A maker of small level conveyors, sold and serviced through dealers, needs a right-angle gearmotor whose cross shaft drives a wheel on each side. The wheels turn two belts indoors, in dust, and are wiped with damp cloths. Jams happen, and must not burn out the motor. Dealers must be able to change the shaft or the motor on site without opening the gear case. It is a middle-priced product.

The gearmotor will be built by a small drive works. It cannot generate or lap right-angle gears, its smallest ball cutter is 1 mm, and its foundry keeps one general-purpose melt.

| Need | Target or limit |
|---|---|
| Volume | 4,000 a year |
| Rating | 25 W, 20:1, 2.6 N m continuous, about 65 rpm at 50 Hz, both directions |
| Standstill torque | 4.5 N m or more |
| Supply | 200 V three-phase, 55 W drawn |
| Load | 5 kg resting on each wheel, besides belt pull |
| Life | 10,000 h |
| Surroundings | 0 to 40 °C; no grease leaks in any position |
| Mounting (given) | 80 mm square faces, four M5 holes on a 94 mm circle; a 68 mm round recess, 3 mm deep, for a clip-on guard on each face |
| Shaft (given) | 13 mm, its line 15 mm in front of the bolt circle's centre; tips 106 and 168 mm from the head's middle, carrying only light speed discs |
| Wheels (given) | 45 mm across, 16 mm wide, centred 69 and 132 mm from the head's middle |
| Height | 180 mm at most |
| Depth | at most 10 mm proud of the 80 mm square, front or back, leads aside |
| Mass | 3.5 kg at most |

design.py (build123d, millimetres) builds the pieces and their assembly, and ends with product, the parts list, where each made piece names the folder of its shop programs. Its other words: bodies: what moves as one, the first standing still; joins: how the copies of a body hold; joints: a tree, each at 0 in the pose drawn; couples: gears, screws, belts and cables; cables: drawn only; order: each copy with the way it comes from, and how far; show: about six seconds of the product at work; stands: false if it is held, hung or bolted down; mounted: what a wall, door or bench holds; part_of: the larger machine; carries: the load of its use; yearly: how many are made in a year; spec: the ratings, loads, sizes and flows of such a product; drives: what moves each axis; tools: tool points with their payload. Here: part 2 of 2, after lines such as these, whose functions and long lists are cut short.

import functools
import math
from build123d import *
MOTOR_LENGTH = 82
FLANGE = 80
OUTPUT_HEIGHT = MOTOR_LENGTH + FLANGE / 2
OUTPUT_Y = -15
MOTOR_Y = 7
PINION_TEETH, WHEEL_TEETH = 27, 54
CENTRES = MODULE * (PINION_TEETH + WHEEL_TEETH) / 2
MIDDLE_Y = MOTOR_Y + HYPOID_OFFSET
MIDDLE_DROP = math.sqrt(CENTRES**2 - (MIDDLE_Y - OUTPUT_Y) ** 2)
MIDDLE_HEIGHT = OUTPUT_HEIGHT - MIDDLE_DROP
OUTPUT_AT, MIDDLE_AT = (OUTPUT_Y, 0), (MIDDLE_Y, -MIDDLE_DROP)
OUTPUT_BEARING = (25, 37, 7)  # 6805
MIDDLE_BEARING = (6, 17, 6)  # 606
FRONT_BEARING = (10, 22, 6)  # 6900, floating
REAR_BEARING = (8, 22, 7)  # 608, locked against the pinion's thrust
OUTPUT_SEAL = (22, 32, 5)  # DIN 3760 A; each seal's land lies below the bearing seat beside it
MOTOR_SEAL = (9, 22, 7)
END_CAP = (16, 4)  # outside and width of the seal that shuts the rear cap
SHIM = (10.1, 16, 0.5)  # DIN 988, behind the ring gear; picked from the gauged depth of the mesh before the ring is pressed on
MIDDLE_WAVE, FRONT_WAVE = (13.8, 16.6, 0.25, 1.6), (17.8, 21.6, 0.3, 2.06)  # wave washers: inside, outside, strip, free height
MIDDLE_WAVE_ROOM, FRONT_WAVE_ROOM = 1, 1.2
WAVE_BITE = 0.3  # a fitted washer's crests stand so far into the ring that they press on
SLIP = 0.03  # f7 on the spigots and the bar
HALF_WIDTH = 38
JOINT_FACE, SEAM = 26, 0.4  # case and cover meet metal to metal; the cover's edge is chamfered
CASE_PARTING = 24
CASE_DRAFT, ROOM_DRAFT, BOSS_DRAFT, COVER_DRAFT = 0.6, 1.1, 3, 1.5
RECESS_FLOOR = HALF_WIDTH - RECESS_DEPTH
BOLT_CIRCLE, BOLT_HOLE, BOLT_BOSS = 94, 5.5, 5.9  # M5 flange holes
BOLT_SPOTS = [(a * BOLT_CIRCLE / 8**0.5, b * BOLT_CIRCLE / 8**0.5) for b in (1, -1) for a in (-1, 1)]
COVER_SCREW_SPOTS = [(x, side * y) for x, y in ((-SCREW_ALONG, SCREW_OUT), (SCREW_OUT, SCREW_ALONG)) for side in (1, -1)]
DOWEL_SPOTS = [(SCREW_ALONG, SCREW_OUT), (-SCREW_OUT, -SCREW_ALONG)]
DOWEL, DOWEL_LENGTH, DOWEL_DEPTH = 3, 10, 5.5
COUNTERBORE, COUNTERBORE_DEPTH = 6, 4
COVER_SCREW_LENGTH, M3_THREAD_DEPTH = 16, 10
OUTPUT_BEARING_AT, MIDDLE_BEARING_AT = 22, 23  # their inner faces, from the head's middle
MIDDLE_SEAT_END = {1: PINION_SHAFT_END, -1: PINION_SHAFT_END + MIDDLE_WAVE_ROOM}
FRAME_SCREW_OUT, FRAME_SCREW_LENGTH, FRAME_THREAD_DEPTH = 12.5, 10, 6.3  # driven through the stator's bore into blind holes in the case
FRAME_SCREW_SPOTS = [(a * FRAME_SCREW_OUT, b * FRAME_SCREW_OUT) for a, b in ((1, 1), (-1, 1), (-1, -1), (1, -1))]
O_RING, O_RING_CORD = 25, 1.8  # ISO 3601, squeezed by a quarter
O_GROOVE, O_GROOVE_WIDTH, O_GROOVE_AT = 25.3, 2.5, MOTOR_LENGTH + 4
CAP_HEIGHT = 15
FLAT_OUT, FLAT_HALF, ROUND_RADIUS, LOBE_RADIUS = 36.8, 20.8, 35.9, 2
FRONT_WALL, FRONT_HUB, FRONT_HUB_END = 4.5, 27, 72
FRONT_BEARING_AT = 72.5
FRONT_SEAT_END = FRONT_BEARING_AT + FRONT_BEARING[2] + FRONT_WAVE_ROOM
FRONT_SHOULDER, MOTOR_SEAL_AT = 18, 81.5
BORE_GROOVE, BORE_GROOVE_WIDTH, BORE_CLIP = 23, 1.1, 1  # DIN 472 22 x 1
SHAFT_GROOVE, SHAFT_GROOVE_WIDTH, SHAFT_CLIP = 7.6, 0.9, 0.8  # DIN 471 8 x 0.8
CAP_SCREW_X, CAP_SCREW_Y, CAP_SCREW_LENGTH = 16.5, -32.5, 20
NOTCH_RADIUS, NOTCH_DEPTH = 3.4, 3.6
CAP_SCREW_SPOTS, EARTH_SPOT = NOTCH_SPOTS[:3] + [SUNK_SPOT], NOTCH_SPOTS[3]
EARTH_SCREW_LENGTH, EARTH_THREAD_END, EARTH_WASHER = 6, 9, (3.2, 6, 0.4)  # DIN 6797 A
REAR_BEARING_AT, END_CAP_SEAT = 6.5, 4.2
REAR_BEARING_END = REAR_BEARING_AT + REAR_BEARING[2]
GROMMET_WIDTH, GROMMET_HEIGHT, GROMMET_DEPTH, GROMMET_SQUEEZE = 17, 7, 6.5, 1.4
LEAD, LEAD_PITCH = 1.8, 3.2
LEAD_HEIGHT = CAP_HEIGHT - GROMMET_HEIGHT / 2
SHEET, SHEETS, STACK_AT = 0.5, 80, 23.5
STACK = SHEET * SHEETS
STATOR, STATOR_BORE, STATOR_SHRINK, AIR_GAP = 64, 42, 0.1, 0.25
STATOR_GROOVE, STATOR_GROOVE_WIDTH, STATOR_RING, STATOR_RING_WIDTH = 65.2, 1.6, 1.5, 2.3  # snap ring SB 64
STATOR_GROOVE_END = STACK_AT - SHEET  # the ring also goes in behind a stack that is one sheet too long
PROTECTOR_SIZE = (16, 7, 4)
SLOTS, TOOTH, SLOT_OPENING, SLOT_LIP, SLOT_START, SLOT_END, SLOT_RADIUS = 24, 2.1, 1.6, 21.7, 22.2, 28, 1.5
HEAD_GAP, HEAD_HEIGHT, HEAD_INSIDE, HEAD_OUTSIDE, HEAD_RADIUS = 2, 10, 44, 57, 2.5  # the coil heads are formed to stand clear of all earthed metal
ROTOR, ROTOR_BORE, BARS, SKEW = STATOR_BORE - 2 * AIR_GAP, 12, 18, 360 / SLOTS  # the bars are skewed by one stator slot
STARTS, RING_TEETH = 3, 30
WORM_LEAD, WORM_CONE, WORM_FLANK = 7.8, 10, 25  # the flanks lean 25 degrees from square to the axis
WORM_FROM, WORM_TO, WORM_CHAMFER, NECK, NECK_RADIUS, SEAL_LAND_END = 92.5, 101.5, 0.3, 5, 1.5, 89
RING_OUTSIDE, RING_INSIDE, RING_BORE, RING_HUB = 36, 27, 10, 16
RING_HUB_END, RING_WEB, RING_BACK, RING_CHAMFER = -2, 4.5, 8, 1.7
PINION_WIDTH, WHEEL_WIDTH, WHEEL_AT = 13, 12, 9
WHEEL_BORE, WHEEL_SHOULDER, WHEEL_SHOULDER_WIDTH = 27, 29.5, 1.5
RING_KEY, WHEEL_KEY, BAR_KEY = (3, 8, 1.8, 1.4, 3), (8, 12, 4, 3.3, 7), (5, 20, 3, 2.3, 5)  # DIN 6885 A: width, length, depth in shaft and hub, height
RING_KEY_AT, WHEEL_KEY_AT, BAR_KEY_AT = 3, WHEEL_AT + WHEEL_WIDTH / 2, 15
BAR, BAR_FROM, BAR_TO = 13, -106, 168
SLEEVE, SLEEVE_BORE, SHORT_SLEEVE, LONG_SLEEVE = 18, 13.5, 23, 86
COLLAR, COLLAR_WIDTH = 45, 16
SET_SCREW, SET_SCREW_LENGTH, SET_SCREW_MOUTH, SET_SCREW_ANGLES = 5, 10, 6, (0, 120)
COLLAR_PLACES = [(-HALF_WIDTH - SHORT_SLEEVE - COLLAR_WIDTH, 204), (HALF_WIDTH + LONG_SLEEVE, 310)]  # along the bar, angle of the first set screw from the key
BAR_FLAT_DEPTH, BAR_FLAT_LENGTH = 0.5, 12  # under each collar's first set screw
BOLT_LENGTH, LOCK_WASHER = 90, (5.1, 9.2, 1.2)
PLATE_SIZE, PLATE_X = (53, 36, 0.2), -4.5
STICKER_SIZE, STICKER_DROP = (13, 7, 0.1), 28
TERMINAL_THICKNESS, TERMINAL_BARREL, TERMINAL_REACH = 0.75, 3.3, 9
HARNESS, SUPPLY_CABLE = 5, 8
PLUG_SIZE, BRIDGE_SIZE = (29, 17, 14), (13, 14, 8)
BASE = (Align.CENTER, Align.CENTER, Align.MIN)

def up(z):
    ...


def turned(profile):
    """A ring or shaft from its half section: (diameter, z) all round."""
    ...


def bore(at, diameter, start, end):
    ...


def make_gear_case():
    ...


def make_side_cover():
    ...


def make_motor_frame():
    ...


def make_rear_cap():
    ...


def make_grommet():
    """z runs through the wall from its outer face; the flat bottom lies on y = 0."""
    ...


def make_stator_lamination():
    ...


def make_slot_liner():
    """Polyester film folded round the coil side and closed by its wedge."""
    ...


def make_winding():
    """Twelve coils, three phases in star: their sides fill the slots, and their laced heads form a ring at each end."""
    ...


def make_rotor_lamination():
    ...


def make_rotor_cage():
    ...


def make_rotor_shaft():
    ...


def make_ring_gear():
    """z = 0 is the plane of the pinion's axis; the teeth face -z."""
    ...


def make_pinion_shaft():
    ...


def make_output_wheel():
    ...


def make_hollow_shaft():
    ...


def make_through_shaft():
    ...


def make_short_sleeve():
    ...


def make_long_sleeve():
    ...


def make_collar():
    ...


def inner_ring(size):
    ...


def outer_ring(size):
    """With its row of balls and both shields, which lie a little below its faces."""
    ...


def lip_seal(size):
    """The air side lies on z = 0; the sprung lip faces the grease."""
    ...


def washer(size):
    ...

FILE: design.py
def make_lock_washer():
    with BuildPart() as part:
        add(washer(LOCK_WASHER))
        with Locations(Location((LOCK_WASHER[1] / 2, 0, LOCK_WASHER[2] / 2), (30, 0, 0))):
            Box(LOCK_WASHER[1] / 2, 0.3, 4 * LOCK_WASHER[2], mode=Mode.SUBTRACT)
    return part.part


def wave_washer(size, room):
    """As fitted: bent down from its free height to its room."""
    inside, outside, strip, _ = size

    def edge(radius):
        wave, turns = (room + WAVE_BITE - strip) / 2, [math.radians(10 * k) for k in range(36)]
        return Edge.make_spline([(radius * math.cos(a), radius * math.sin(a), wave + wave * math.cos(3 * a)) for a in turns], periodic=True)

    with BuildPart() as part:
        extrude(Face.make_surface_from_curves(edge(inside / 2), edge(outside / 2)), amount=strip, dir=(0, 0, 1))
    return part.part


def make_end_cap():
    """A rubber-coated cup; its closed side lies on z = 0."""
    outside, width = END_CAP
    return turned([(0, 0), (outside - 0.6, 0), (outside, 0.3), (outside, width - 0.5), (outside - 0.6, width), (outside - 3, width), (outside - 3, 1.2), (0, 1.2)])


def make_shaft_circlip():
    with BuildPart() as clip:
        with BuildSketch():
            with Locations((0, 0.3)):
                Circle(SHAFT_GROOVE / 2 + 1.2)
            with Locations((-2.3, -4.8), (2.3, -4.8)):
                Circle(1.4)
                Circle(0.6, mode=Mode.SUBTRACT)
            Circle(SHAFT_GROOVE / 2, mode=Mode.SUBTRACT)
            Rectangle(1.9, 10, align=(Align.CENTER, Align.MAX), mode=Mode.SUBTRACT)
        extrude(amount=SHAFT_CLIP)
    return clip.part


def make_bore_circlip():
    with BuildPart() as clip:
        with BuildSketch():
            Circle(BORE_GROOVE / 2)
            with Locations((0, -0.5)):
                Circle(BORE_GROOVE / 2 - 2, mode=Mode.SUBTRACT)
            with Locations((-4.4, -8.1), (4.4, -8.1)):
                Circle(1.9)
                Circle(1, mode=Mode.SUBTRACT)
            Rectangle(5.1, 15, align=(Align.CENTER, Align.MAX), mode=Mode.SUBTRACT)
        extrude(amount=BORE_CLIP)
    return clip.part


def make_stator_ring():
    with BuildPart() as ring:
        with BuildSketch():
            Circle(STATOR_GROOVE / 2)
            Circle(STATOR_GROOVE / 2 - STATOR_RING_WIDTH, mode=Mode.SUBTRACT)
            Rectangle(10, STATOR, align=(Align.CENTER, Align.MAX), mode=Mode.SUBTRACT)
        extrude(amount=STATOR_RING)
    return ring.part


def make_o_ring():
    with BuildPart() as ring:
        Torus((O_RING + O_RING_CORD) / 2, O_RING_CORD / 2)
    return ring.part


def make_earth_washer():
    with BuildPart() as part:
        add(washer(EARTH_WASHER))
        with PolarLocations(EARTH_WASHER[1] / 2, 6):
            Box(1.4, 1.2, 4 * EARTH_WASHER[2], mode=Mode.SUBTRACT)
    return part.part


def make_thermal_protector():
    with BuildPart() as protector:
        Box(*PROTECTOR_SIZE, align=(Align.CENTER, Align.CENTER, Align.MAX))
        fillet(protector.edges().filter_by(Axis.X), 1)
    return protector.part


def parallel_key(key):
    with BuildPart() as part:
        with BuildSketch():
            SlotOverall(key[1], key[0])
        extrude(amount=key[4])
        chamfer(part.edges().group_by(Axis.Z)[0] + part.edges().group_by(Axis.Z)[-1], 0.2)
    return part.part


def hex_socket(across, top, depth):
    with BuildPart() as socket:
        with BuildSketch(Plane.XY.offset(top)):
            RegularPolygon(across / 2, 6, major_radius=False)
        extrude(amount=-depth)
    return socket.part


def shank(diameter, length):
    tip = 0.12 * diameter
    return [(0, -length), (diameter - 2 * tip, -length), (diameter, tip - length), (diameter, 0)]


def cap_screw(diameter, length, head, across):
    with BuildPart() as screw:
        add(turned([*shank(diameter, length), (head, 0), (head, 0.9 * diameter), (0.9 * head, diameter), (0, diameter)]))
        add(hex_socket(across, diameter, 0.55 * diameter), mode=Mode.SUBTRACT)
    return screw.part


def pan_screw(diameter, length, head, height):
    with BuildPart() as screw:
        add(turned([*shank(diameter, length), (head, 0), (head, height), (0, height)]))
        fillet(screw.edges().group_by(Axis.Z)[-1], 0.52 * height)
        for angle in (0, 90):  # cross recess
            with BuildSketch(Plane.XZ.rotated((0, 0, angle))):
                Polygon((-0.27 * head, height), (-0.08 * head, 0.3 * height), (0.08 * head, 0.3 * height), (0.27 * head, height), align=None)
            extrude(amount=0.055 * head, both=True, mode=Mode.SUBTRACT)
    return screw.part


def make_set_screw():
    with BuildPart() as screw:
        add(turned([*shank(SET_SCREW, SET_SCREW_LENGTH), (0, 0)]))
        add(hex_socket(2.5, 0, 3), mode=Mode.SUBTRACT)
    return screw.part


def make_nut():
    with BuildPart() as nut:
        add(hex_socket(8, 4.7, 4.7))
        add(turned([(5, 0), (8, 0), (9.4, 0.5), (9.4, 4.2), (8, 4.7), (5, 4.7)]), mode=Mode.INTERSECT)
    return nut.part


def make_dowel():
    with BuildPart() as pin:
        Cylinder(DOWEL / 2, DOWEL_LENGTH, align=BASE)
        chamfer(pin.edges().filter_by(GeomType.CIRCLE), 0.3)
    return pin.part


def label(size):
    with BuildPart() as foil:
        with BuildSketch():
            RectangleRounded(size[0], size[1], 0.5)
        extrude(amount=size[2])
    return foil.part


def make_earth_terminal():
    with BuildPart() as terminal:
        with BuildSketch():
            Circle(5.7 / 2)
            Rectangle(5, 2.8, align=(Align.MIN, Align.CENTER))
            Circle(3.2 / 2, mode=Mode.SUBTRACT)
        extrude(amount=TERMINAL_THICKNESS)
        with BuildSketch(Plane.YZ.offset(TERMINAL_REACH)):
            with Locations((0, TERMINAL_BARREL / 2)):
                Circle(TERMINAL_BARREL / 2)
                Circle(TERMINAL_BARREL / 2 - TERMINAL_THICKNESS, mode=Mode.SUBTRACT)
        extrude(amount=-4.5)
    return terminal.part


def cable_tie(bundle):
    """Drawn closed round a bundle along z, its head toward +x."""
    with BuildPart() as tie:
        add(turned([(bundle, -1.25), (bundle + 2, -1.25), (bundle + 2, 1.25), (bundle, 1.25)]))
        with BuildSketch(Plane.YZ.offset(bundle / 2)):
            RectangleRounded(5, 4.7, 1)
            Rectangle(1, 2.5, mode=Mode.SUBTRACT)
        extrude(amount=3.6)
    return tie.part


def marker(diameter, length):
    return turned([(LEAD + 0.1, -length / 2), (diameter, -length / 2), (diameter, length / 2), (LEAD + 0.1, length / 2)])


WAYS = [(y, z) for z in (-3, 3) for y in (-LEAD_PITCH, 0, LEAD_PITCH)]  # the motor's leads above the supply's cores


def make_connector():
    """A six-way housing; the wires enter at x = 0, and the bridging plug at the far end."""
    length, width, height = PLUG_SIZE
    with BuildPart() as housing:
        Box(length, width - 2, height, align=(Align.MIN, Align.CENTER, Align.CENTER))
        Box(length / 2, width, height + 2, align=(Align.MIN, Align.CENTER, Align.CENTER))
        fillet(housing.edges().filter_by(Axis.X), 0.8)
        with Locations((0.65 * length, 0, -3)):  # latches
            Box(5, width + 3, 4)
        with Locations((length, 0, (BRIDGE_SIZE[2] - height) / 2 + 1)):
            Box(16, BRIDGE_SIZE[1] - 2, BRIDGE_SIZE[2] - 2, mode=Mode.SUBTRACT)
        add([Plane.YZ * bore(at, 2.4, 0, 6) for at in WAYS], mode=Mode.SUBTRACT)
    return housing.part


def make_bridging_plug():
    length, width, height = BRIDGE_SIZE
    with BuildPart() as plug:
        Box(length, width, height, align=(Align.MIN, Align.CENTER, Align.CENTER))
        fillet(plug.edges().filter_by(Axis.X), 0.8)
        Box(7.9, width - 2.1, height - 2.1, align=(Align.MAX, Align.CENTER, Align.CENTER))
        with Locations((length, 0, 0)):  # the open shroud
            Box(length, width - 2.4, height - 2.4, mode=Mode.SUBTRACT)
    return plug.part


# ================================================================ Places
MESH_ANGLE = -math.degrees(math.asin(MIDDLE_DROP / CENTRES))  # from the output to the intermediate shaft
HYPOID_RATIO, SPUR_RATIO = RING_TEETH / STARTS, WHEEL_TEETH / PINION_TEETH
ROTOR_ANGLE = HYPOID_RATIO * MESH_ANGLE + 360 * (WORM_FROM - MIDDLE_HEIGHT) / WORM_LEAD
HEAD = Pos(0, 0, OUTPUT_HEIGHT) * Plane.YZ.location
OUTPUT = HEAD * Location(OUTPUT_AT, MESH_ANGLE)
MIDDLE = HEAD * Location(MIDDLE_AT, MESH_ANGLE)
MOTOR = Pos(0, MOTOR_Y, 0)
SPINDLE = MOTOR * Rot(0, 0, ROTOR_ANGLE)
FLIP = Rot(180, 0, 0)
EARTH_SCREW = Vector(EARTH_SPOT[0], EARTH_SPOT[1] + MOTOR_Y, NOTCH_DEPTH - EARTH_WASHER[2] - TERMINAL_THICKNESS)
PROTECTOR = Vector(0, MOTOR_Y + (HEAD_INSIDE + HEAD_OUTSIDE) / 4 - 0.5, STACK_AT - HEAD_GAP - HEAD_HEIGHT)
CONNECTOR = Pos(54.5, -42.5, 10.6) * Rot(0, 0, -124) * Rot(-25, 0, 0)


def both_ends(z):
    """Two places that face outward along the bar, the one in the case first."""
    return [FLIP * up(z), up(z)]


def key_place(key, diameter, z, side=1):
    return Plane((side * (diameter / 2 - key[2]), 0, z), (0, 0, 1), (side, 0, 0)).location


def collar_place(z, angle):
    return OUTPUT * Rot(0, 0, angle) * up(z)


def set_screw_place(z, angle, turn):
    """The first of a collar's screws stands on the bar's flat, the second on its round."""
    tip = (BAR - SLIP) / 2 if turn else BAR / 2 - BAR_FLAT_DEPTH
    return collar_place(z, angle + turn) * Pos(tip + SET_SCREW_LENGTH, 0, COLLAR_WIDTH / 2) * Rot(0, 90, 0)


def on_cable(at, toward, head=(0, -1, 0.5)):
    """The place of a tie or marker at one point of a cable, square to the way to the next."""
    way = (Vector(toward) - Vector(at)).normalized()
    return Plane(at, Vector(head) - way * way.dot(Vector(head)), way).location


def in_connector(x, y, z):
    return tuple((CONNECTOR * Pos(x, y, z)).position)


def cable(diameter, finish, points):
    """A cable that passes each point in the direction from the one before to the one after."""
    spots = [Vector(p) for p in points]
    ways = [((spots[min(k + 1, len(spots) - 1)] - p).normalized() if k < len(spots) - 1 else Vector()) + ((p - spots[k - 1]).normalized() if k else Vector()) for k, p in enumerate(spots)]
    return {"d": diameter, "finish": finish, "through": [["housing", [round(v, 2) for v in p], [round(v, 3) for v in way.normalized()]] for p, way in zip(spots, ways)]}


COIL = [(3, -40, 14), (12, -43, 22), (19, -40, 31), (28, -35, 39), (40, -31, 42), (51, -31, 39), (55, -34, 29), (52, -39, 18), (43, -42, 12), (31, -44, 13), (23, -45, 20),
        (21, -44, 29), (28, -40, 36), (39, -36, 40), (51, -34, 42), (59, -31, 36), (60, -32, 26), (60, -34, 18)]
SUPPLY = [(-8, -91, 30), (3, -88, 18.5), (12, -86, 9), (18, -79, 5.5)]
TAPE = [(16, -82, 6.3), (19, -74, 5), (19, -64, 5), (16.5, -54, 5)]
CORES = [(19, -64, 5), (19, -53, 5), (24, -42, 4.5), (33, -34, 4.5), (44, -29, 5), (55, -29, 7)]
EARTH = [(-32, -24, 3.5), (-24, -34, 2.5), (-8, -38, 2.5), (7, -44, 3), (15, -52, 4), (18, -62, 5)]
SCREEN = [(-31, -24, 4.5), (-24, -31, 8), (-17, -36, 11.5), (-2, -44, 15), (7, -50, 11.5), (15, -55, 6.5), (18, -63, 5)]


def middle(a, b):
    return (Vector(a) + Vector(b)) / 2


def motor_lead(k):
    x, wall = (k - 1) * LEAD_PITCH, MOTOR_Y - FLAT_OUT
    strand = Vector(0, 1.3 * (k - 1), 0)
    inside = [(x, MOTOR_Y - HEAD_INSIDE / 2 - 2, STACK_AT - HEAD_GAP - HEAD_HEIGHT + 0.5), (x, wall + GROMMET_DEPTH + 1, LEAD_HEIGHT), (x, wall + 2, LEAD_HEIGHT), (x, wall - 1, LEAD_HEIGHT)]
    return inside + [Vector(p) + strand for p in COIL] + [in_connector(-3, *WAYS[3 + k]), in_connector(5, *WAYS[3 + k])]


def in_jacket(k):
    """The way of one of the supply cable's five cores, from its free end."""
    angle = math.radians(72 * k)
    return [Vector(p) + Vector(1.5 * math.sin(angle), 2.1 * math.cos(angle), 1.5 * math.sin(angle)) for p in SUPPLY]


def supply_core(k):
    strand = Vector(0, 0, 1.9 * (k - 1))
    return [*in_jacket(k), *[Vector(p) + strand for p in CORES], in_connector(-8, *WAYS[k]), in_connector(-2, *WAYS[k]), in_connector(5, *WAYS[k])]


def earth_wire(points, k):
    barrel = EARTH_SCREW + Vector(0, -TERMINAL_REACH, TERMINAL_BARREL / 2)
    return [barrel + Vector(0, 3, 0), barrel, *points, *in_jacket(k)[::-1]]


def star_lead(k):
    """From the protector into the head of the winding."""
    return [PROTECTOR + Vector(x, y + 1.7 * (k - 1), z) for x, y, z in ((7, 0, -2), (10, -0.8, -2), (14, -4, 1))]


if __name__ == "__main__":
    stator_lamination, rotor_lamination, slot_liner, collar = make_stator_lamination(), make_rotor_lamination(), make_slot_liner(), make_collar()
    output_inner, output_outer, output_seal = inner_ring(OUTPUT_BEARING), outer_ring(OUTPUT_BEARING), lip_seal(OUTPUT_SEAL)
    middle_inner, middle_outer = inner_ring(MIDDLE_BEARING), outer_ring(MIDDLE_BEARING)
    cover_screw, frame_screw = cap_screw(3, COVER_SCREW_LENGTH, 5.5, 2.5), cap_screw(3, FRAME_SCREW_LENGTH, 5.5, 2.5)
    rear_screw, mounting_screw = pan_screw(3, CAP_SCREW_LENGTH, 5.6, 2.4), pan_screw(5, BOLT_LENGTH, 9.5, 3.7)
    dowel, set_screw, lock_washer, nut, coil_tie, supply_tie = make_dowel(), make_set_screw(), make_lock_washer(), make_nut(), cable_tie(9), cable_tie(SUPPLY_CABLE)
    case_top = Pos(CASE_PARTING, 0, OUTPUT_HEIGHT + FLANGE / 2) * Rot(0, -CASE_DRAFT, 0)
    case_front = Pos(CASE_PARTING, -FLANGE / 2, OUTPUT_HEIGHT) * Rot(0, 0, -CASE_DRAFT) * Rot(90, 0, 0)
    assembly = Compound(children=[
        HEAD * make_gear_case(),  # Gear case-1
        HEAD * make_side_cover(),  # Side cover-1
        *[HEAD * Pos(*at, JOINT_FACE - DOWEL_DEPTH) * dowel for at in DOWEL_SPOTS],  # Dowel
        *[HEAD * Pos(*at, HALF_WIDTH - COUNTERBORE_DEPTH) * cover_screw for at in COVER_SCREW_SPOTS],  # Cover screw
        MOTOR * make_motor_frame(),  # Motor frame-1
        MOTOR * up(O_GROOVE_AT + O_GROOVE_WIDTH / 2) * make_o_ring(),  # O-ring-1
        *[MOTOR * Pos(*at, MOTOR_LENGTH - FRONT_WALL) * FLIP * frame_screw for at in FRAME_SCREW_SPOTS],  # Frame screw
        MOTOR * make_rear_cap(),  # Rear cap-1
        *[MOTOR * Pos(*at, NOTCH_DEPTH) * FLIP * rear_screw for at in CAP_SCREW_SPOTS],  # Cap screw
        MOTOR * Pos(0, -FLAT_OUT, CAP_HEIGHT - GROMMET_HEIGHT) * Plane((0, 0, 0), (-1, 0, 0), (0, 1, 0)).location * make_grommet(),  # Grommet-1
        *[MOTOR * up(STACK_AT + k * SHEET) * stator_lamination for k in range(SHEETS)],  # Stator lamination
        *[MOTOR * up(STACK_AT) * Rot(0, 0, 360 * k / SLOTS) * slot_liner for k in range(SLOTS)],  # Slot liner
        MOTOR * up(STACK_AT) * make_winding(),  # Stator winding-1
        Pos(PROTECTOR) * make_thermal_protector(),  # Thermal protector-1
        MOTOR * up(STATOR_GROOVE_END - STATOR_GROOVE_WIDTH) * make_stator_ring(),  # Stator ring-1
        *[SPINDLE * up(STACK_AT + k * SHEET) * Rot(0, 0, SKEW * (k + 0.5) / SHEETS) * rotor_lamination for k in range(SHEETS)],  # Rotor lamination
        SPINDLE * up(STACK_AT) * make_rotor_cage(),  # Rotor cage-1
        SPINDLE * make_rotor_shaft(),  # Rotor shaft-1
        SPINDLE * up(FRONT_BEARING_AT) * inner_ring(FRONT_BEARING),  # Front bearing inner-1
        MOTOR * up(FRONT_BEARING_AT) * outer_ring(FRONT_BEARING),  # Front bearing outer-1
        SPINDLE * up(REAR_BEARING_AT) * inner_ring(REAR_BEARING),  # Rear bearing inner-1
        MOTOR * up(REAR_BEARING_AT) * outer_ring(REAR_BEARING),  # Rear bearing outer-1
        MOTOR * up(REAR_BEARING_END) * make_bore_circlip(),  # Bore circlip-1
        SPINDLE * up(REAR_BEARING_AT - SHAFT_CLIP) * make_shaft_circlip(),  # Shaft circlip-1
        MOTOR * up(END_CAP_SEAT - END_CAP[1]) * make_end_cap(),  # End cap-1
        MOTOR * up(FRONT_SEAT_END) * FLIP * wave_washer(FRONT_WAVE, FRONT_WAVE_ROOM),  # Wave washer-1
        MOTOR * up(MOTOR_SEAL_AT) * lip_seal(MOTOR_SEAL),  # Motor seal-1
        MIDDLE * make_pinion_shaft(),  # Pinion shaft-1
        MIDDLE * make_ring_gear(),  # Ring gear-1
        MIDDLE * key_place(RING_KEY, RING_BORE, RING_KEY_AT) * parallel_key(RING_KEY),  # Ring key-1
        *[MIDDLE * end * middle_inner for end in both_ends(MIDDLE_BEARING_AT)],  # Pinion bearing inner
        *[MIDDLE * end * middle_outer for end in both_ends(MIDDLE_BEARING_AT)],  # Pinion bearing outer
        MIDDLE * up(RING_BACK) * washer(SHIM),  # Shim-1
        MIDDLE * up(-MIDDLE_SEAT_END[-1]) * wave_washer(MIDDLE_WAVE, MIDDLE_WAVE_ROOM),  # Pinion wave washer-1
        OUTPUT * make_hollow_shaft(),  # Hollow shaft-1
        OUTPUT * up(WHEEL_AT) * Rot(0, 0, 180) * make_output_wheel(),  # Output wheel-1
        OUTPUT * key_place(WHEEL_KEY, WHEEL_BORE, WHEEL_KEY_AT, -1) * parallel_key(WHEEL_KEY),  # Wheel key-1
        *[OUTPUT * end * output_inner for end in both_ends(OUTPUT_BEARING_AT)],  # Output bearing inner
        *[OUTPUT * end * output_outer for end in both_ends(OUTPUT_BEARING_AT)],  # Output bearing outer
        *[OUTPUT * end * FLIP * output_seal for end in both_ends(RECESS_FLOOR)],  # Output seal
        OUTPUT * make_through_shaft(),  # Through shaft-1
        OUTPUT * key_place(BAR_KEY, BAR, BAR_KEY_AT) * parallel_key(BAR_KEY),  # Shaft key-1
        OUTPUT * up(-HALF_WIDTH - SHORT_SLEEVE) * make_short_sleeve(),  # Short sleeve-1
        OUTPUT * up(HALF_WIDTH) * make_long_sleeve(),  # Long sleeve-1
        *[collar_place(*place) * collar for place in COLLAR_PLACES],  # Collar
        *[set_screw_place(*place, turn) * set_screw for place in COLLAR_PLACES for turn in SET_SCREW_ANGLES],  # Set screw
        *[HEAD * Pos(*at, HALF_WIDTH) * lock_washer for at in BOLT_SPOTS[:2]],  # Lock washer
        *[HEAD * Pos(*at, HALF_WIDTH + LOCK_WASHER[2]) * mounting_screw for at in BOLT_SPOTS[:2]],  # Mounting screw
        *[HEAD * Pos(*at, -HALF_WIDTH) * FLIP * Rot(0, 0, 20) * nut for at in BOLT_SPOTS[:2]],  # Nut
        case_top * Pos(PLATE_X - CASE_PARTING, 0) * label(PLATE_SIZE),  # Rating plate-1
        case_front * Pos(-CASE_PARTING, -STICKER_DROP) * label(STICKER_SIZE),  # Ratio sticker-1
        Pos(EARTH_SCREW) * Rot(0, 0, -90) * make_earth_terminal(),  # Earth terminal-1
        Pos(EARTH_SCREW) * up(TERMINAL_THICKNESS) * make_earth_washer(),  # Earth washer-1
        Pos(EARTH_SCREW) * FLIP * pan_screw(3, EARTH_SCREW_LENGTH, 5.6, 2.4),  # Earth screw-1
        CONNECTOR * make_connector(),  # Connector-1
        CONNECTOR * Pos(PLUG_SIZE[0], 0, (BRIDGE_SIZE[2] - PLUG_SIZE[2]) / 2 + 1) * make_bridging_plug(),  # Bridging plug-1
        *[on_cable(middle(COIL[a], COIL[b]), COIL[a + 1], head) * coil_tie for a, b, head in ((2, 11, (-0.4, -1, 0.6)), (6, 16, (0.1, -1, 0.4)))],  # Coil tie
        *[on_cable(Vector(SUPPLY[1]) * (1 - f) + Vector(SUPPLY[2]) * f, SUPPLY[2], head) * supply_tie for f, head in ((0.55, (0, -1, -0.3)), (0.95, (0, -1, 0)))],  # Supply tie
        on_cable(middle(*EARTH[1:3]), EARTH[2]) * marker(3.2, 15),  # Earth marker-1
        on_cable(middle(*SCREEN[2:4]), SCREEN[3]) * marker(5.4, 16),  # Screen marker-1
    ])


# ================================================================ Product
PAINT = "#b4b8b6 paint"
X, Z = [1, 0, 0], [0, 0, 1]
LEFT, DOWN = [-1, 0, 0], [0, 0, -1]
MOTOR_RPM, RATED_TORQUE, STALL_TORQUE = 1300, 2.6, 4.5  # 25 W at 50 Hz, 20:1 at 72%


def copies(name, count):
    return [f"{name}-{k + 1}" for k in range(count)]


def made(name, material, finish, **more):
    return {name: {"folder": name.lower().replace(" ", "_"), "material": material, "finish": finish, **more}}


def bought(name, sold_as, material, finish, **more):
    return {name: {"bought": sold_as, "material": material, "finish": finish, **more}}


def bearing(name, sold_as):
    return {f"{name} {ring}": {"bought": sold_as, "material": "bearing steel 100Cr6", "finish": "bright steel"} for ring in ("inner", "outer")}


def put(names, way=None, travel=None, **more):
    return {"put": [names] if isinstance(names, str) else names, **({"from": way, "travel": travel} if way else {}), **more}


def rings(name, k=1):
    return [f"{name} inner-{k}", f"{name} outer-{k}"]


def radial(angle):
    return [0, math.cos(math.radians(angle)), math.sin(math.radians(angle))]


STATOR_SHEETS, ROTOR_SHEETS = copies("Stator lamination", SHEETS), copies("Rotor lamination", SHEETS)

product = {
    "name": "Right-angle hollow-shaft gearmotor, 25 W, 20:1",
    "yearly": 4000,
    "pieces": {
        **made("Gear case", "aluminium A380", PAINT),
        **made("Side cover", "aluminium A380", PAINT),
        **made("Motor frame", "aluminium A380", PAINT),
        **made("Rear cap", "aluminium A380", PAINT),
        **made("Grommet", "rubber NBR", "black rubber"),
        **made("Stator lamination", "electrical steel M400-50A", "steel"),
        **made("Rotor lamination", "electrical steel M400-50A", "steel"),
        **made("Rotor cage", "aluminium A380", "aluminium"),
        **made("Rotor shaft", "case-hardening steel 16MnCr5", "bright steel"),
        **made("Ring gear", "case-hardening steel 16MnCr5", "steel"),
        **made("Pinion shaft", "case-hardening steel 16MnCr5", "steel"),
        **made("Output wheel", "case-hardening steel 16MnCr5", "steel"),
        **made("Hollow shaft", "steel C45", "bright steel"),
        **made("Through shaft", "stainless steel 1.4057 QT800", "stainless steel"),
        **made("Short sleeve", "mild steel S235", "zinc steel"),
        **made("Long sleeve", "mild steel S235", "zinc steel"),
        **made("Collar", "stainless steel 303", "stainless steel"),
        **bought("Stator winding", "enamelled copper wire 0.22, wound to the coils of a three-phase four-pole induction motor, 200 V 25 W 0.25 A", "copper", "copper", grams=190),
        **bought("Thermal protector", "three-phase star-point thermal protector for windings, opens at 130 C, 250 V 2.5 A", "PBT-GF30 V0", "white plastic", grams=2),
        **bought("Stator ring", "snap ring for bores SB 64 x 1.5, groove 65.2 x 1.6", "spring steel", "blackened spring steel"),
        "O-ring": {"bought": f"ORING {O_RING}x{O_RING_CORD}", "material": "rubber NBR", "finish": "black rubber"},
        **bought("Slot liner", "polyester slot insulation film 0.25, class B", "PET", "white plastic", flexible=True),
        **bearing("Front bearing", "BEARING 6900"),
        **bearing("Rear bearing", "BEARING 608"),
        **bearing("Pinion bearing", "ball bearing 606 ZZ, 6 x 17 x 6"),
        **bearing("Output bearing", "BEARING 6805"),
        **bought("Output seal", "rotary shaft seal 22 x 32 x 5, type A, nbr", "rubber", "black rubber", grams=4.5),
        **bought("Motor seal", "rotary shaft seal 9 x 22 x 7, type A, nbr", "rubber", "black rubber", grams=4.7),
        **bought("End cap", "end cap seal 16 x 4, steel cup in nbr", "rubber", "black rubber", grams=1.5),
        **bought("Bore circlip", "bore circlip DIN 472 22 x 1, groove 23 x 1.1", "spring steel", "blackened spring steel", grams=1),
        **bought("Shaft circlip", "shaft circlip DIN 471 8 x 0.8, groove 7.6 x 0.9", "spring steel", "blackened spring steel", grams=0.24, flexible=True),
        **bought("Wave washer", f"wave spring washer for a 22 bore, 21.6 x 17.8 x 0.3, free height {FRONT_WAVE[3]}, 30 N at {FRONT_WAVE_ROOM}", "spring steel", "bright steel", grams=0.3, flexible=True),
        **bought("Pinion wave washer", f"wave spring washer for bearing 606, 16.6 x 13.8 x 0.25, free height {MIDDLE_WAVE[3]}, 20 N at {MIDDLE_WAVE_ROOM}", "spring steel", "bright steel", grams=0.13, flexible=True),
        **bought("Shim", "shim ring 10 x 16 x 0.5, steel, DIN 988", "steel", "steel"),
        **bought("Ring key", "parallel key DIN6885 A 3 x 3 x 8, steel C45", "steel C45", "bright steel"),
        **bought("Wheel key", "parallel key DIN6885 A 8 x 7 x 12, steel C45", "steel C45", "bright steel"),
        **bought("Shaft key", "parallel key DIN6885 A 5 x 5 x 20, steel C45", "steel C45", "bright steel"),
        "Dowel": {"bought": f"ISO2338 {DOWEL}x{DOWEL_LENGTH}"},
        # Cover, frame, cap and set screws are put in with medium thread locker.
        "Cover screw": {"bought": f"ISO4762 M3x{COVER_SCREW_LENGTH}", "finish": "blackened steel"},
        "Frame screw": {"bought": f"ISO4762 M3x{FRAME_SCREW_LENGTH}", "finish": "blackened steel"},
        "Cap screw": {"bought": f"ISO7045 M3x{CAP_SCREW_LENGTH}", "finish": "zinc steel"},
        "Earth screw": {"bought": f"ISO7045 M3x{EARTH_SCREW_LENGTH}", "finish": "zinc steel"},
        **bought("Earth washer", "toothed lock washer DIN 6797 A 3.2 x 6 x 0.4", "zinc steel", "zinc steel"),
        "Set screw": {"bought": f"ISO4026 M{SET_SCREW}x{SET_SCREW_LENGTH}", "finish": "blackened steel"},
        **bought("Mounting screw", f"cross-recessed pan head machine screw JIS B 1111 M5 x {BOLT_LENGTH}", "zinc steel", "zinc steel",
                 threads=[{"male": True, "d": 5, "pitch": 0.8, "from": [0, 0, 0], "to": [0, 0, -BOLT_LENGTH]}]),
        "Nut": {"bought": "ISO4032 M5", "finish": "zinc steel"},
        **bought("Lock washer", "spring lock washer M5, DIN 127 B, 5.1 x 9.2 x 1.2", "zinc steel", "zinc steel"),
        **bought("Rating plate", "self-adhesive foil label 53 x 36", "PET", "#2a2c48 plastic"),
        **bought("Ratio sticker", "self-adhesive foil label 13 x 7", "PET", "#8f9bb8 plastic"),
        **bought("Earth terminal", "crimp ring terminal M3, bare, 0.5-1.5 mm2", "copper, tinned", "tin"),
        **bought("Connector", "six-way wire connector with bridging plug, keyed, 250 V 5 A", "PBT-GF30 V0", "black plastic", grams=11),
        **bought("Bridging plug", "six-way wire connector with bridging plug, keyed, 250 V 5 A", "PBT-GF30 V0", "black plastic", grams=5),
        **bought("Coil tie", "cable tie 2.5 x 100, nylon, 80 N", "pa66", "white plastic", flexible=True),
        **bought("Supply tie", "cable tie 2.5 x 100, nylon, 80 N", "pa66", "white plastic", flexible=True),
        **bought("Earth marker", "wire marker sleeve 3.2 x 15", "PVC", "white plastic"),
        **bought("Screen marker", "wire marker sleeve 5.4 x 16", "PVC", "white plastic"),
    },
    "bodies": {
        "housing": ["Gear case-1"],
        "rotor": ["Rotor shaft-1", "Rotor cage-1", *ROTOR_SHEETS, "Front bearing inner-1", "Rear bearing inner-1", "Shaft circlip-1"],
        "intermediate": ["Pinion shaft-1", "Ring gear-1", "Ring key-1", "Shim-1", *copies("Pinion bearing inner", 2)],
        "output": ["Hollow shaft-1", "Output wheel-1", "Wheel key-1", *copies("Output bearing inner", 2), "Through shaft-1", "Shaft key-1",
                   "Short sleeve-1", "Long sleeve-1", *copies("Collar", 2), *copies("Set screw", 4)],
    },
    "joins": [
        *[[sheet, above, "press"] for stack in (STATOR_SHEETS, ROTOR_SHEETS) for sheet, above in zip(stack, stack[1:])],  # peg in pit
        *[[sheet, "Motor frame-1", "press"] for sheet in STATOR_SHEETS],  # shrunk into the warm frame with retaining compound
        *[[sheet, "Rotor shaft-1", "press"] for sheet in ROTOR_SHEETS],
        *[["Rotor cage-1", sheet, "overmould"] for sheet in ROTOR_SHEETS],
        *[[liner, other, "glue"] for liner in copies("Slot liner", SLOTS) for other in ("Stator winding-1", STATOR_SHEETS[0])],  # the varnish bonds liners and winding to every sheet
        ["Thermal protector-1", "Stator winding-1", "glue"],  # laced on and varnished with the winding
        ["Stator ring-1", "Motor frame-1", "snap"],
        ["Bridging plug-1", "Connector-1", "snap"],
        ["Front bearing inner-1", "Rotor shaft-1", "press"],
        ["Rear bearing inner-1", "Rotor shaft-1", "press"],
        ["Bore circlip-1", "Rear cap-1", "snap"],
        ["Shaft circlip-1", "Rotor shaft-1", "snap"],
        ["Motor seal-1", "Motor frame-1", "press"],
        ["End cap-1", "Rear cap-1", "press"],
        ["Ring gear-1", "Pinion shaft-1", "press"],
        ["Output wheel-1", "Hollow shaft-1", "press"],
        *[[ring, "Pinion shaft-1", "press"] for ring in copies("Pinion bearing inner", 2)],
        *[[ring, "Hollow shaft-1", "press"] for ring in copies("Output bearing inner", 2)],
        ["Output seal-1", "Gear case-1", "press"],
        ["Output seal-2", "Side cover-1", "press"],
        *[[pin, "Gear case-1", "press"] for pin in copies("Dowel", 2)],
        ["Rating plate-1", "Gear case-1", "glue"],
        ["Ratio sticker-1", "Gear case-1", "glue"],
    ],

    "joints": [
        {"name": "output", "type": "hinge", "on": "housing", "moves": "output", "at": [0, OUTPUT_Y, OUTPUT_HEIGHT], "axis": X},
        {"name": "intermediate", "type": "hinge", "on": "housing", "moves": "intermediate", "at": [0, MIDDLE_Y, MIDDLE_HEIGHT], "axis": X},
        {"name": "rotor", "type": "hinge", "on": "housing", "moves": "rotor", "at": [0, MOTOR_Y, STACK_AT + STACK / 2], "axis": Z},
    ],
    "couples": [
        {"follows": "intermediate", "drive": "output", "ratio": -SPUR_RATIO, "between": ["Pinion shaft-1", "Output wheel-1"]},
        {"follows": "rotor", "drive": "intermediate", "ratio": HYPOID_RATIO, "between": ["Rotor shaft-1", "Ring gear-1"]},
    ],
    # A cage induction motor: the winding drives the cage, and there are no magnets.
    "drives": [{"joint": "output", "by": ["Stator winding-1", "Rotor cage-1"], "rated": RATED_TORQUE, "peak": STALL_TORQUE,
                "speed": 6 * MOTOR_RPM / HYPOID_RATIO / SPUR_RATIO, "brake": False}],
    "tools": [{"on": "Collar-2", "at": [COLLAR_PLACES[1][0] + COLLAR_WIDTH / 2, OUTPUT_Y - COLLAR / 2, OUTPUT_HEIGHT], "payload_kg": 5}],
    # Supply: one rail, three-phase 200 V 50/60 Hz from the machine's cabinet, 0.25 A running and 0.6 A starting, on 0.5 mm2 wires and 5 A contacts.
    # Motor: blue supply cable -> three black cores -> connector, lower row -> bridging plug -> upper row -> leads U red, V white, W black
    # -> winding -> thermal protector, which is the star point and opens all three phases. The leads are laced to the winding and gripped by the grommet.
    # Earth: the green-yellow core and the white screen wire -> ring terminal -> earth screw and toothed washer -> rear cap -> bare spigots and screws -> frame and gear case.
    # 2 A fuses, a 0.28 A overload relay, the reversing contactor and the stop button are in the cabinet. There is no brake, encoder, fan or board.
    "cables": [
        *[cable(LEAD, colour, motor_lead(k)) for k, colour in enumerate(("black plastic", "red plastic", "white plastic"))],
        *[cable(1, "white plastic", star_lead(k)) for k in range(3)],
        cable(HARNESS, "black plastic", [(0.5, -35, 12.2), *COIL, in_connector(-3, 0, 3)]),
        cable(SUPPLY_CABLE, "#3d4f94 plastic", SUPPLY),  # it runs on to the cabinet
        cable(SUPPLY_CABLE + 1, "black rubber", TAPE),
        *[cable(LEAD, "black plastic", supply_core(k)) for k in range(3)],
        cable(LEAD, "#7f9c32 plastic", earth_wire(EARTH, 3)),
        cable(1.4, "white plastic", earth_wire(SCREEN, 4)),
    ],
    "order": [
        put("Motor frame-1"),
        {"group": "stator", "steps": [put(STATOR_SHEETS[0]), *[put(sheet, Z, 2) for sheet in STATOR_SHEETS[1:]], put(copies("Slot liner", SLOTS), Z, 45),
                                      put("Stator winding-1", in_place="wound"), put("Thermal protector-1", DOWN, 10)]},
        put("@stator", DOWN, 65),
        put("Stator ring-1", DOWN, 25),
        put("Motor seal-1", Z, 25),
        put("O-ring-1", Z, 25),
        put("Gear case-1", Z, 25),
        put(copies("Frame screw", 4), DOWN, 85),  # a straight driver reaches them through the stator's bore, so the motor comes off with the gear case shut
        put("Wave washer-1", DOWN, 75),
        {"group": "cap", "steps": [put("Rear cap-1"), put(rings("Rear bearing"), Z, 15), put("Bore circlip-1", Z, 10), put("Grommet-1", Z, 15)]},  # the leads are threaded through the grommet first
        # With its cage cast and its shaft pressed in to the shoulder, the rotor is ground to size on its journals and balanced to G 2.5.
        {"group": "rotor", "steps": [put(ROTOR_SHEETS[0]), *[put(sheet, Z, 2) for sheet in ROTOR_SHEETS[1:]], put("Rotor cage-1", Z, 55),  # it is cast through the stack, and has no way in
                                     put("Rotor shaft-1", Z, 70), put(rings("Front bearing"), Z, 32), put("@cap", DOWN, 20), put("Shaft circlip-1", DOWN, 12)]},
        put("@rotor", DOWN, 100),  # a thin sleeve over the pinion guards the seal's lip
        put(copies("Cap screw", 4), DOWN, 25),
        put("End cap-1", DOWN, 8),
        put("Earth washer-1", DOWN, 8),
        put("Earth terminal-1", [0, -1, 0], 15),
        put("Earth screw-1", DOWN, 12),
        {"group": "intermediate", "steps": [put("Pinion shaft-1"), put("Shim-1", LEFT, 45), put("Ring key-1", radial(MESH_ANGLE), 15), put("Ring gear-1", LEFT, 45),
                                            put(rings("Pinion bearing", 1), LEFT, 10), put(rings("Pinion bearing", 2), X, 10)]},
        put("Pinion wave washer-1", X, 60),
        put(rings("Output bearing", 1), X, 60),
        put("@intermediate", X, 60),
        {"group": "output", "steps": [put("Hollow shaft-1"), put("Wheel key-1", radial(MESH_ANGLE + 180), 10), put("Output wheel-1", X, 35),
                                      put(rings("Output bearing", 2), X, 20)]},
        put("@output", X, 70),
        put(copies("Dowel", 2), X, 10),  # the room is then filled to a third with grease
        put("Side cover-1", X, 20),  # on a film of anaerobic flange sealant, which leaves no gap
        put(copies("Cover screw", 4), X, 25),
        put("Output seal-1", LEFT, 12),
        put("Output seal-2", X, 12),
        put("Rating plate-1", Z, 5),
        put("Ratio sticker-1", [0, -1, 0], 10),
        {"group": "bar", "steps": [put("Through shaft-1"), put("Shaft key-1", radial(MESH_ANGLE), 10)]},
        put("@bar", X, 150),
        put("Short sleeve-1", LEFT, 70),
        put("Long sleeve-1", X, 135),
        put("Collar-1", LEFT, 50),
        put("Collar-2", X, 50),
        *[put(screw, radial(MESH_ANGLE + angle), 20) for screw, angle in zip(copies("Set screw", 4), [first + turn for _, first in COLLAR_PLACES for turn in SET_SCREW_ANGLES])],
        put(copies("Lock washer", 2), X, 5),
        put(copies("Mounting screw", 2), X, 95),
        put(copies("Nut", 2), LEFT, 15),
        put(["Connector-1", "Bridging plug-1"], [1, -1, 0], 30),
        put(copies("Coil tie", 2) + copies("Supply tie", 2), in_place="tied"),
        put(["Earth marker-1", "Screen marker-1"], [0, -1, 0], 10),  # they are slid onto their wires before the terminal is crimped
    ],
    "show": [
        {"move": {"output": 1080}, "seconds": 2.8, "steady": True},
        {"move": {"output": 1120}, "seconds": 0.4},
        {"move": {"output": 0}, "seconds": 2.9, "steady": True},
    ],
    "carries": [{"on": copies("Collar", 2), "newtons": 100}],
    "stands": False,
    "mounted": ["Gear case-1"],
    "part_of": "conveyor",
    "spec": {
        "grams": 3100,
        "size": [BAR_TO - BAR_FROM, None, MOTOR_LENGTH + FLANGE],
        "volts": 200,
        "watts": 55,
        "mates": [["Gear case-1", f"PCD {BOLT_CIRCLE}"]],
        "loads": [{"joint": "output", "newton_metres": RATED_TORQUE}],
    },
}
